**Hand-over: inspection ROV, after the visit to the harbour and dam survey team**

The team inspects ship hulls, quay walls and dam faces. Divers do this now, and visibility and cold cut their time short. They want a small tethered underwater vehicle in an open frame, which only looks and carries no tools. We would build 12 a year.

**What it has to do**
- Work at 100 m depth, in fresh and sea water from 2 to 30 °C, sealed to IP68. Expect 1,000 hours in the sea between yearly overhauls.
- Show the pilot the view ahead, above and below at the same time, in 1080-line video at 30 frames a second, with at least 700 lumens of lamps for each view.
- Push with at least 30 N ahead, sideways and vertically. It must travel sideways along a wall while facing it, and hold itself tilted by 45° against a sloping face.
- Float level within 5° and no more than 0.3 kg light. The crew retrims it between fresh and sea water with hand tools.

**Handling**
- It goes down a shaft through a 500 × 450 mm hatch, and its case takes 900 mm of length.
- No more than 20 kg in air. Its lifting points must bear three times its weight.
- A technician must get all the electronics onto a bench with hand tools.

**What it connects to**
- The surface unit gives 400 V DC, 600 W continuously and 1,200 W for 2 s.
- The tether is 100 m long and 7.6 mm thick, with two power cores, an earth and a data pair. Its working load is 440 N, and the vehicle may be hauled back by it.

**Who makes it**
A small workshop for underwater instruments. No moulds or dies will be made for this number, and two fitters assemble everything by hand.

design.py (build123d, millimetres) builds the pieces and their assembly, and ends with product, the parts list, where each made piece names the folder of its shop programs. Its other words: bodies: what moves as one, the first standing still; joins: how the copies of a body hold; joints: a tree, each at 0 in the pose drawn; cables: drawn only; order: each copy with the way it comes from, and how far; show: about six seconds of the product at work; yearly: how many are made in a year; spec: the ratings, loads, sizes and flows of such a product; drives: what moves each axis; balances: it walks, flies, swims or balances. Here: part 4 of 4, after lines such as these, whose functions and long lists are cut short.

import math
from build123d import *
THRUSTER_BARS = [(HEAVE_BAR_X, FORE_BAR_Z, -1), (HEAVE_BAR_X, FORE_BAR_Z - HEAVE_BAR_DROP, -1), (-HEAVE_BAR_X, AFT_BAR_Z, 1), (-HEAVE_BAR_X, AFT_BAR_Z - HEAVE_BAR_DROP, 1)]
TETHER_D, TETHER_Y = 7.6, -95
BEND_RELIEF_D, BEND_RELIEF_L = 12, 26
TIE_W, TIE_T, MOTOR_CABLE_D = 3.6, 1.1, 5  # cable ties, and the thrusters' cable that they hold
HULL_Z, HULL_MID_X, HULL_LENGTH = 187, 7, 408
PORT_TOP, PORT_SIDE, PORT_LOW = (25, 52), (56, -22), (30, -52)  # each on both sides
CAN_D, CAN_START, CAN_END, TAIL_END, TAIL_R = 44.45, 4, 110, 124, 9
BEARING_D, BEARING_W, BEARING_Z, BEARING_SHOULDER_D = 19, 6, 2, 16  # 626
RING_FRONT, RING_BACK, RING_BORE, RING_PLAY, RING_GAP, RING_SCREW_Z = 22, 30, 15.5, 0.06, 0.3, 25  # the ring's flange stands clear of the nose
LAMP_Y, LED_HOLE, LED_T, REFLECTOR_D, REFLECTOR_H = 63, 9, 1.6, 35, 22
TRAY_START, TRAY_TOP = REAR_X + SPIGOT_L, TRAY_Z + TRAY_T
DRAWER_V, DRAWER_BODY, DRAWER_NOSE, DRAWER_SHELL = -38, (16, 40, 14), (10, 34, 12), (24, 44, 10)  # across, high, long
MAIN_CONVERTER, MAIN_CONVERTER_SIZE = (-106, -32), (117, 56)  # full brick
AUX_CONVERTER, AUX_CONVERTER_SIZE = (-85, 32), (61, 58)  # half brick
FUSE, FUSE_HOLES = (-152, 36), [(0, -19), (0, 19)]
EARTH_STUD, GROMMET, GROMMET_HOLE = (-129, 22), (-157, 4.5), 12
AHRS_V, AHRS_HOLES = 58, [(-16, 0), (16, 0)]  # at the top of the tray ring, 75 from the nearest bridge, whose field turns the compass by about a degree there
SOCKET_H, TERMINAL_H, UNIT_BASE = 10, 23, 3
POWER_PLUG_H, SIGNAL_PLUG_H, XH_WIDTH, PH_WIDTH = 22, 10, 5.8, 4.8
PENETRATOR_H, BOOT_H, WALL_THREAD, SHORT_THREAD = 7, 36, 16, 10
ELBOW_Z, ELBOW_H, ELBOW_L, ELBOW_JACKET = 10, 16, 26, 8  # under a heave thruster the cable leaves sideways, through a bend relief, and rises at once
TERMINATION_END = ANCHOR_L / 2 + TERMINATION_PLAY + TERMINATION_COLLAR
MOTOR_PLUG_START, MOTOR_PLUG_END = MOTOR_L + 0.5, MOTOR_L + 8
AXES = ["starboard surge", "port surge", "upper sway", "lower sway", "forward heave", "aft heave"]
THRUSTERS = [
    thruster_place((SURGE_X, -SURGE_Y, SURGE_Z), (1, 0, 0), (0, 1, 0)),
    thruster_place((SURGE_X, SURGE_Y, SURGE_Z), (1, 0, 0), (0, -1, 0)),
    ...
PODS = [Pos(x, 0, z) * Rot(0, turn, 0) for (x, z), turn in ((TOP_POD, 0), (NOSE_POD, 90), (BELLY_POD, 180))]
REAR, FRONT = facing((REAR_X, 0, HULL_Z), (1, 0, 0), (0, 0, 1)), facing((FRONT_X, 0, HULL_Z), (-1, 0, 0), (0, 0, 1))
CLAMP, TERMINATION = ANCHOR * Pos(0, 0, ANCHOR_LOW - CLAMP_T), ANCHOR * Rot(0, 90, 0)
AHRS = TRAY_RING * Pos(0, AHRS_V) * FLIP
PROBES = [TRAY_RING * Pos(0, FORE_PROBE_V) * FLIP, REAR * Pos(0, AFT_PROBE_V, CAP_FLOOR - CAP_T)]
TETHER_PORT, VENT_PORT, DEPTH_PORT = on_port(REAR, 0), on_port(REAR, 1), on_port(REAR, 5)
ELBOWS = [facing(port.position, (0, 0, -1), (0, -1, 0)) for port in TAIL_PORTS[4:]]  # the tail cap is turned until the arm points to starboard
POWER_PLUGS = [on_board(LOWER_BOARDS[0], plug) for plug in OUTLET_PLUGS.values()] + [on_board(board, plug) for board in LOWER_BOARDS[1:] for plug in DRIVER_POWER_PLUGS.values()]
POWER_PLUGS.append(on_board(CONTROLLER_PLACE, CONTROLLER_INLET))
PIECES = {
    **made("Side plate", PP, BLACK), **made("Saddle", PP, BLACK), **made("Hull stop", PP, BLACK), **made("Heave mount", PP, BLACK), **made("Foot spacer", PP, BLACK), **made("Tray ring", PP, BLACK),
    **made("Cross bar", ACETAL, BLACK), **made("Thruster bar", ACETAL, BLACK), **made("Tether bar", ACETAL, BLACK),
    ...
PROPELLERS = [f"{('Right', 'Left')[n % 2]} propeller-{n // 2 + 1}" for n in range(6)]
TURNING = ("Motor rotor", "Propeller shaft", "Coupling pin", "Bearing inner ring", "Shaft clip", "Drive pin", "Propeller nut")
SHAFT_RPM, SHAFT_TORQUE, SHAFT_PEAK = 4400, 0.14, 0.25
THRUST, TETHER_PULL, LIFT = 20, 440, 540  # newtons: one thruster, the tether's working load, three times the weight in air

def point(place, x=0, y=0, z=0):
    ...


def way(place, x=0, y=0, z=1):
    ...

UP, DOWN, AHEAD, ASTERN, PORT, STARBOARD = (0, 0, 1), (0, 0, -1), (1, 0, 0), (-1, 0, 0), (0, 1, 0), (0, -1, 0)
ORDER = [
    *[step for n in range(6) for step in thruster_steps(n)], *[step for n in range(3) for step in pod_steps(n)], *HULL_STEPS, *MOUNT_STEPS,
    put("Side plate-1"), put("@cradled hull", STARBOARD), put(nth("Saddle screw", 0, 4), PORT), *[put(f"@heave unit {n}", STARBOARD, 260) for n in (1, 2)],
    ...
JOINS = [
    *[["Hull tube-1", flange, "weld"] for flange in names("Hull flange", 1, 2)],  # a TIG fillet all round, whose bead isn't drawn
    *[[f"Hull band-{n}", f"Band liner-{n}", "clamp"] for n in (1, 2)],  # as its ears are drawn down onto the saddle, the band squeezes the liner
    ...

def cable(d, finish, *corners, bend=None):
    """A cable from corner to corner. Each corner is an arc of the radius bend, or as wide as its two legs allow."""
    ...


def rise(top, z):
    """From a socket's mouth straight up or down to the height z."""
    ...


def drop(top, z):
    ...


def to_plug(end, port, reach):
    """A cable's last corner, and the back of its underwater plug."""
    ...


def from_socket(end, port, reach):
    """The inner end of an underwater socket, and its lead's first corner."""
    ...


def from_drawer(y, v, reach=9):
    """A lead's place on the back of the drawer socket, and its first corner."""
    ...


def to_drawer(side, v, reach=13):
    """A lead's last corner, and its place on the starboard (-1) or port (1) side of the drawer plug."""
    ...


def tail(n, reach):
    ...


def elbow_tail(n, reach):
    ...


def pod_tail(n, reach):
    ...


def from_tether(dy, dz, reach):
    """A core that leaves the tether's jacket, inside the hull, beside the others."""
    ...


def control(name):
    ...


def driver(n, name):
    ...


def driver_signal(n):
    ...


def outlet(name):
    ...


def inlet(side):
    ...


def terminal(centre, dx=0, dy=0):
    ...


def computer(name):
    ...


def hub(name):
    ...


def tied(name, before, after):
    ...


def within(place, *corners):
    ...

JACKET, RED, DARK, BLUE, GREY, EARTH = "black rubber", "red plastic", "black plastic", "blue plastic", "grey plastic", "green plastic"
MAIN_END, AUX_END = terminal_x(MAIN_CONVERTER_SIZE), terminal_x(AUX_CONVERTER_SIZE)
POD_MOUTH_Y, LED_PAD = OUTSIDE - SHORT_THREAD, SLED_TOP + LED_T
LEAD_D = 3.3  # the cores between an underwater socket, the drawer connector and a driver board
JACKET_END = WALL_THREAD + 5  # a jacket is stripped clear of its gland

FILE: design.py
# Rails
#   400 V DC, 1.5 A, 2.6 A peak: from the surface unit down the tether, through the 4 A fuse to the main converter; the tether's third core earths tray and hull.
#     The rail floats. The surface unit holds its own fuse in each pole, an insulation monitor and a contactor, which opens both poles within 0.1 s
#     on less than 100 kohm from a core to earth or water, on either leak probe's signal, on a lost link and on the latching stop; with it all six drives stop.
#   24 V, 50 A: main converter to the power board, which fuses it at 20 A for each driver board and 5 A for the aux converter. Six motors take 21 A at their rating and 38 A at their peak.
#   12 V, 5 A: aux converter to the controller board, its three lamp drivers (6 V, 1 A each) and the Ethernet module.
#     Each lamp's feed has its own very fast 1.25 A fuse: a crushed pod cable or a flooded pod costs that lamp, and the rail stays up.
#   5 V, 3 A: regulator on the controller board to the computer, which feeds the three cameras over USB.
#   3.3 V, 0.2 A: regulator on the controller board to its processor, the depth sensor, the AHRS and the leak probes.
# Loads and sensors
#   Each motor (19 V, 4.25 A, 8 A peak) has one H-bridge with its own shunt and 10 A fuse, and a two-core cable of 1 mm2: upper and lower sway on driver board 1, aft and forward heave on 2, surge on 3.
#   A comparator chops each bridge at 8 A, also when its propeller is fouled or reversed; followers turn its high-side gates off within a microsecond.
#   The shunt is read at its own pads and both ways, so the controller gets each motor's true current at any duty (6 to 7.5 A when jammed), and rests a motor that stays over its rating for 2 s.
#   An eight-core lead brings each driver board four pulse lines, enable and ground, and returns the two currents; the controller drops enable when the link fails. There are no brakes or encoders.
#   Each pod's cable carries its camera's USB lead to the computer, and its lamp's pair to the controller board.
#   Depth sensor, AHRS and both leak probes each have a plug on the controller board; the tether's pair ends at the Ethernet module.
#   All nine outside cables end in underwater plugs, and the front cap's six reach the tray through the drawer connector.
# Earth: the lug on the tray bonds the rear cap through its rib, and hull and front cap through the dry lands inside the face O-rings. Only these faces and the seats of the two anodes are left bare.
# Corrosion: all glands and vents are aluminium like their caps, so the pods hold no nobler metal in the wet; each thruster has its own anode, bonded to the nose by its screw, and to can and tail cap by the set screws in their bare, greased grooves.
# Service: the three rear plugs come off, and with fourteen screws the tether anchor, its bar and the aft heave unit; the rear cap is unbolted and jacked off, and the tray draws out astern. The front cap stays on.
# Each motor's leads have 40 of slack in its tail; they are drawn taut
CABLES = [
    # The tether, of whose 100 m only the end is drawn
    cable(TETHER_D, JACKET, (-690, -255, TETHER_D / 2), (-550, -245, TETHER_D / 2), (-492, -120, 130), *within(TERMINATION, *[(0, 0, z) for z in (-90, -TERMINATION_END - BEND_RELIEF_L, TERMINATION_END, 37)]),
          *within(TETHER_PORT, *[(0, 0, z) for z in (42, PENETRATOR_H, -JACKET_END)]), bend=70),
    # The cables in the water
    *[cable(MOTOR_CABLE_D, JACKET, *tail(n, 56), (205, side * 104, 138), (265, side * 104, 140), *to_plug(FRONT, 2 + n, 54), bend=20) for n, side in enumerate((-1, 1))],
    cable(MOTOR_CABLE_D, JACKET, *tail(2, 26), (48, 134, 306), (50, 100, 292), (34, 98, 262), (-22, 99, 266), *tied("Rail", 44, 60), (-266, 100, 245), (-266, 98, 170), *to_plug(REAR, 3, 56), bend=40),
    cable(MOTOR_CABLE_D, JACKET, *tail(3, 28), (-50, -100, 70), (-90, -100, 68), *tied("Skid", 26, 26), (-266, -85, 50), (-264, -62, 122), *to_plug(REAR, 4, 50), bend=45),
    cable(MOTOR_CABLE_D, JACKET, *elbow_tail(0, 40), (282, -100, 72), (274, -68, 126), *to_plug(FRONT, 4, 50), bend=30),
    cable(MOTOR_CABLE_D, JACKET, *elbow_tail(1, 40), (-286, -98, 68), *tied("Post", 30, 42), (-288, -92, 158), *to_plug(REAR, 2, 54), bend=25),
    cable(6, JACKET, *pod_tail(0, 45), (175, 142, 304), (225, 92, 282), (276, 10, 258), *to_plug(FRONT, 0, 56), bend=45),
    cable(6, JACKET, *pod_tail(1, 38), (295, 160, 195), (288, 80, 216), *to_plug(FRONT, 1, 50), bend=35),
    cable(6, JACKET, *pod_tail(2, 38), (196, 160, 64), (198, 88, 66), (274, 72, 68), (276, 66, 130), *to_plug(FRONT, 5, 52), bend=30),
    # In each thruster's tail, the two cores to the motor's plug
    *[cable(1.6, finish, *within(t, *[(side * 1.2, 0, z) for z in (TAIL_END - SHORT_THREAD, RING_BACK + MOTOR_PLUG_END)])) for t in THRUSTERS[:4] for side, finish in ((1, RED), (-1, DARK))],
    *[cable(1.6, finish, *within(place, *[(side * 1.2, y, z) for y, z in ((ELBOW_JACKET, ELBOW_Z), (0, ELBOW_Z), (0, RING_BACK + MOTOR_PLUG_END - TAIL_END))]))
      for place in ELBOWS for side, finish in ((1, RED), (-1, DARK))],
    # From the rear cap's sockets to the driver boards
    cable(LEAD_D, DARK, *from_socket(REAR, 3, 103), (-70, 48, 131), *drop(driver(0, "B"), 131)),
    cable(LEAD_D, DARK, *from_socket(REAR, 4, 29), (-120, -39, 127), *drop(driver(0, "A"), 127)),
    cable(LEAD_D, DARK, *from_socket(REAR, 2, 154), (5, -50, 131), *drop(driver(1, "A"), 131)),
    # From the front cap's sockets to the drawer plug
    *[cable(LEAD_D, finish, *from_socket(FRONT, port + k, 11), *to_drawer(side, v, reach)) for port, v, reach, finish in ((0, 16, 13, GREY), (2, 1, 18, DARK)) for k, side in enumerate((-1, 1))],
    *[cable(LEAD_D, finish, *from_socket(FRONT, port, 11), to_drawer(side, PORT_LOW[1] - DRAWER_V)[1]) for port, side, finish in ((4, -1, DARK), (5, 1, GREY))],
    # From the drawer socket to the driver boards, the computer and the lamp drivers
    *[cable(LEAD_D, DARK, *from_drawer(4 * side, -16, 18), *drop(driver(2, plug), 133)) for side, plug in ((-1, "A"), (1, "B"))],
    cable(LEAD_D, DARK, *from_drawer(0, -9, 9), (128, -4, 122), (104, 22, 122), *drop(driver(1, "B"), 124)),
    *[cable(3, GREY, *from_drawer(4, 16 - 8 * k), (153, 48, 165 - 8 * k), (153 - 6 * k, 70, 170), (153 - 6 * k, 70, 222 - 4 * k), *drop(computer(name), 230 - 7 * k)) for k, name in enumerate(("top", "nose", "belly"))],
    *[cable(2.2, RED, *from_drawer(-4, 16 - 8 * k), (153, -48, 165 - 8 * k), (153 - 5 * k, -70, 170), (153 - 5 * k, -70, 212 - 4 * k), (70 - 8 * k, -70, 212 - 4 * k), *drop(control(name), 226 - 4 * k))
      for k, name in enumerate(("belly", "nose", "top"))],
    # In each pod, the camera's lead, and the two LEDs in series
    *[lead for pod in PODS for lead in (
        cable(3, GREY, *within(pod, (1.4, POD_MOUTH_Y, 0), (1.4, 85, 0), (17, 68, -7), (17, 42, -7), (0, 26, -3), (0, 15.5, -3))),
        cable(1.2, RED, *within(pod, (-1.4, POD_MOUTH_Y, 1), (-1.4, 86, 1), (-9, 76, -6), (-9, LAMP_Y + 4, -6), (-9, LAMP_Y + 4, LED_PAD))),
        cable(1.2, BLUE, *within(pod, (-9, LAMP_Y - 4, LED_PAD), (-9, LAMP_Y - 4, -6.5), (-6, 35, -10.5), (-6, -35, -10.5), (-9, 4 - LAMP_Y, -6.5), (-9, 4 - LAMP_Y, LED_PAD))),
        cable(1.2, DARK, *within(pod, (-1.4, POD_MOUTH_Y, -1), (-1.4, 87, -1), (-18, 72, -11), (-18, -58, -11), (-17, -LAMP_Y - 4, -6.5), (-9, -LAMP_Y - 4, -6.5), (-9, -LAMP_Y - 4, LED_PAD))))],
    # The tether's cores
    cable(2, RED, *from_tether(2, 1, 16), *drop(terminal(FUSE, 0, -8), 234)),
    cable(2, RED, *rise(terminal(FUSE, 0, 8), 230), *drop(terminal(MAIN_CONVERTER, MAIN_END, 5), 232)),
    cable(2, DARK, *from_tether(-2, -1, 30), *drop(terminal(MAIN_CONVERTER, MAIN_END, -5), 230)),
    cable(2, EARTH, *from_tether(1, -2, 22), *drop((EARTH_STUD[0], EARTH_STUD[1] + 10, TRAY_TOP + 4), 222)),
    cable(2.5, BLUE, *from_tether(-1, 2, 200), *drop(hub("pair"), 226)),
    # 24 V
    *[cable(3.5, finish, *rise(terminal(MAIN_CONVERTER, -MAIN_END, 5 * side), 224 - 3 * side), (GROMMET[0], GROMMET[1] - 2 * side, 224 - 3 * side), (GROMMET[0], GROMMET[1] - 2 * side, 136), *drop(inlet(side), 136)) for side, finish in ((1, RED), (-1, DARK))],
    cable(4.5, RED, *rise(outlet("sway"), 134), *drop(driver(0, "24 V"), 134)),
    cable(4.5, RED, *rise(outlet("heave"), 125), *drop(driver(1, "24 V"), 126)),
    cable(4.5, RED, *rise(outlet("surge"), 116), (20, 9, 114), *drop(driver(2, "24 V"), 131)),
    cable(4, RED, *rise(outlet("aux"), 136), (-92, 52, 136), (-94, 72, 165), (-97, 72, 202), (-99, 57, 222), *drop(terminal(AUX_CONVERTER, -AUX_END), 224)),
    # 12 V, 5 V and signals
    cable(3, RED, *rise(terminal(AUX_CONVERTER, AUX_END), 227), *drop(point(POWER_PLUGS[-1], z=POWER_PLUG_H), 227)),
    cable(2.5, RED, *rise(control("switch"), 219), (60, -24, 219), *drop(hub("12 V"), 216)),
    cable(3, RED, *rise(control("5 V"), 221), *drop(computer("5 V"), 221)),
    cable(2.5, GREY, *rise(control("serial"), 214), *drop(computer("serial"), 214)),
    cable(3.5, BLUE, *rise(computer("lan"), 216), *drop(hub("lan"), 216)),
    cable(2.5, GREY, *rise(control("AHRS"), 236), (100, 0, HULL_Z + AHRS_V), point(AHRS, z=TERMINAL_H)),
    cable(3, GREY, *within(DEPTH_PORT, (0, 0, -WALL_THREAD), (0, 0, -30)), (-160, 50, 138), (-152, 72, 170), (-140, 72, 204), (-115, 52, 232), *drop(control("depth"), 230)),
    cable(2, GREY, *rise(control("fore leak"), 222), (78, -8, 222), (78, -12, 140), (104, -16, 113), *within(PROBES[0], (9, 0, 20), (9, 0, 6))),
    cable(2, GREY, *rise(control("aft leak"), 224), (-52, -66, 220), (-56, -74, 180), (-100, -62, 146), (-140, -30, 118), *within(PROBES[1], (9, 0, 20), (9, 0, 6))),
    cable(3.5, GREY, *rise(control("sway"), 215), (-17, 76, 215), (-12, 75, 170), (-8, 52, 143), *drop(driver_signal(0), 143)),
    cable(3.5, GREY, *rise(control("heave"), 215), (5, 76, 215), (12, 75, 170), (62, 56, 145), *drop(driver_signal(1), 143)),
    cable(3.5, GREY, *rise(control("surge"), 215), (27, 76, 215), (36, 75, 178), (92, 64, 158), (98, 22, 143), *drop(driver_signal(2), 143))]

product = {
    "name": "Tethered inspection ROV",
    "yearly": 12,
    "pieces": PIECES,
    "bodies": {"frame": ["Side plate-1"], **{f"{axis} shaft": [PROPELLERS[n], *[f"{piece}-{n + 1}" for piece in TURNING]] for n, axis in enumerate(AXES)}},
    "joins": JOINS,
    "joints": [{"name": axis, "type": "hinge", "on": "frame", "moves": f"{axis} shaft", "at": point(t, z=BEARING_Z + BEARING_W / 2), "axis": way(t)} for axis, t in zip(AXES, THRUSTERS)],
    "drives": [{"joint": axis, "by": [f"Motor stator-{n + 1}", f"Motor rotor-{n + 1}"], "rated": SHAFT_TORQUE, "peak": SHAFT_PEAK, "speed": 6 * SHAFT_RPM, "brake": False} for n, axis in enumerate(AXES)],
    "balances": True,  # it swims
    "cables": CABLES,
    "order": ORDER,
    "show": [
        {"move": {"forward heave": 1080, "aft heave": -1080}, "seconds": 1.2, "steady": True},
        {"light": True, "seconds": 0.4},
        {"move": {"starboard surge": 1440, "port surge": -1440}, "seconds": 1.5, "steady": True},
        {"move": {"upper sway": 1080, "lower sway": 1080}, "seconds": 1.2, "steady": True},
        {"move": {"starboard surge": 2160, "port surge": -720}, "seconds": 0.8, "steady": True},
        {"move": {"forward heave": 0, "aft heave": 0, "starboard surge": 3240, "port surge": -1800, "upper sway": 1440, "lower sway": 720}, "seconds": 1.2, "steady": True}],
    "spec": {
        "size": [773, 428, 369],  # the frame is 743 long, without the tether's bend relief
        "grams": 18000,
        "volts": 400, "watts": 600, "ip": 68,
        "loads": [
            {"on": "Tether termination-1", "newtons": TETHER_PULL, "way": list(ASTERN), "at": point(TERMINATION)},
            *[{"on": f"Thruster bar-{n}", "newtons": LIFT / 2, "way": list(UP), "at": [THRUSTER_BARS[n - 1][0], 0, THRUSTER_BARS[n - 1][1]]} for n in (1, 3)],
            *[{"on": f"Thruster nose-{n + 1}", "newtons": THRUST, "way": way(t), "at": point(t, z=BEARING_Z)} for n, t in enumerate(THRUSTERS)]]}}
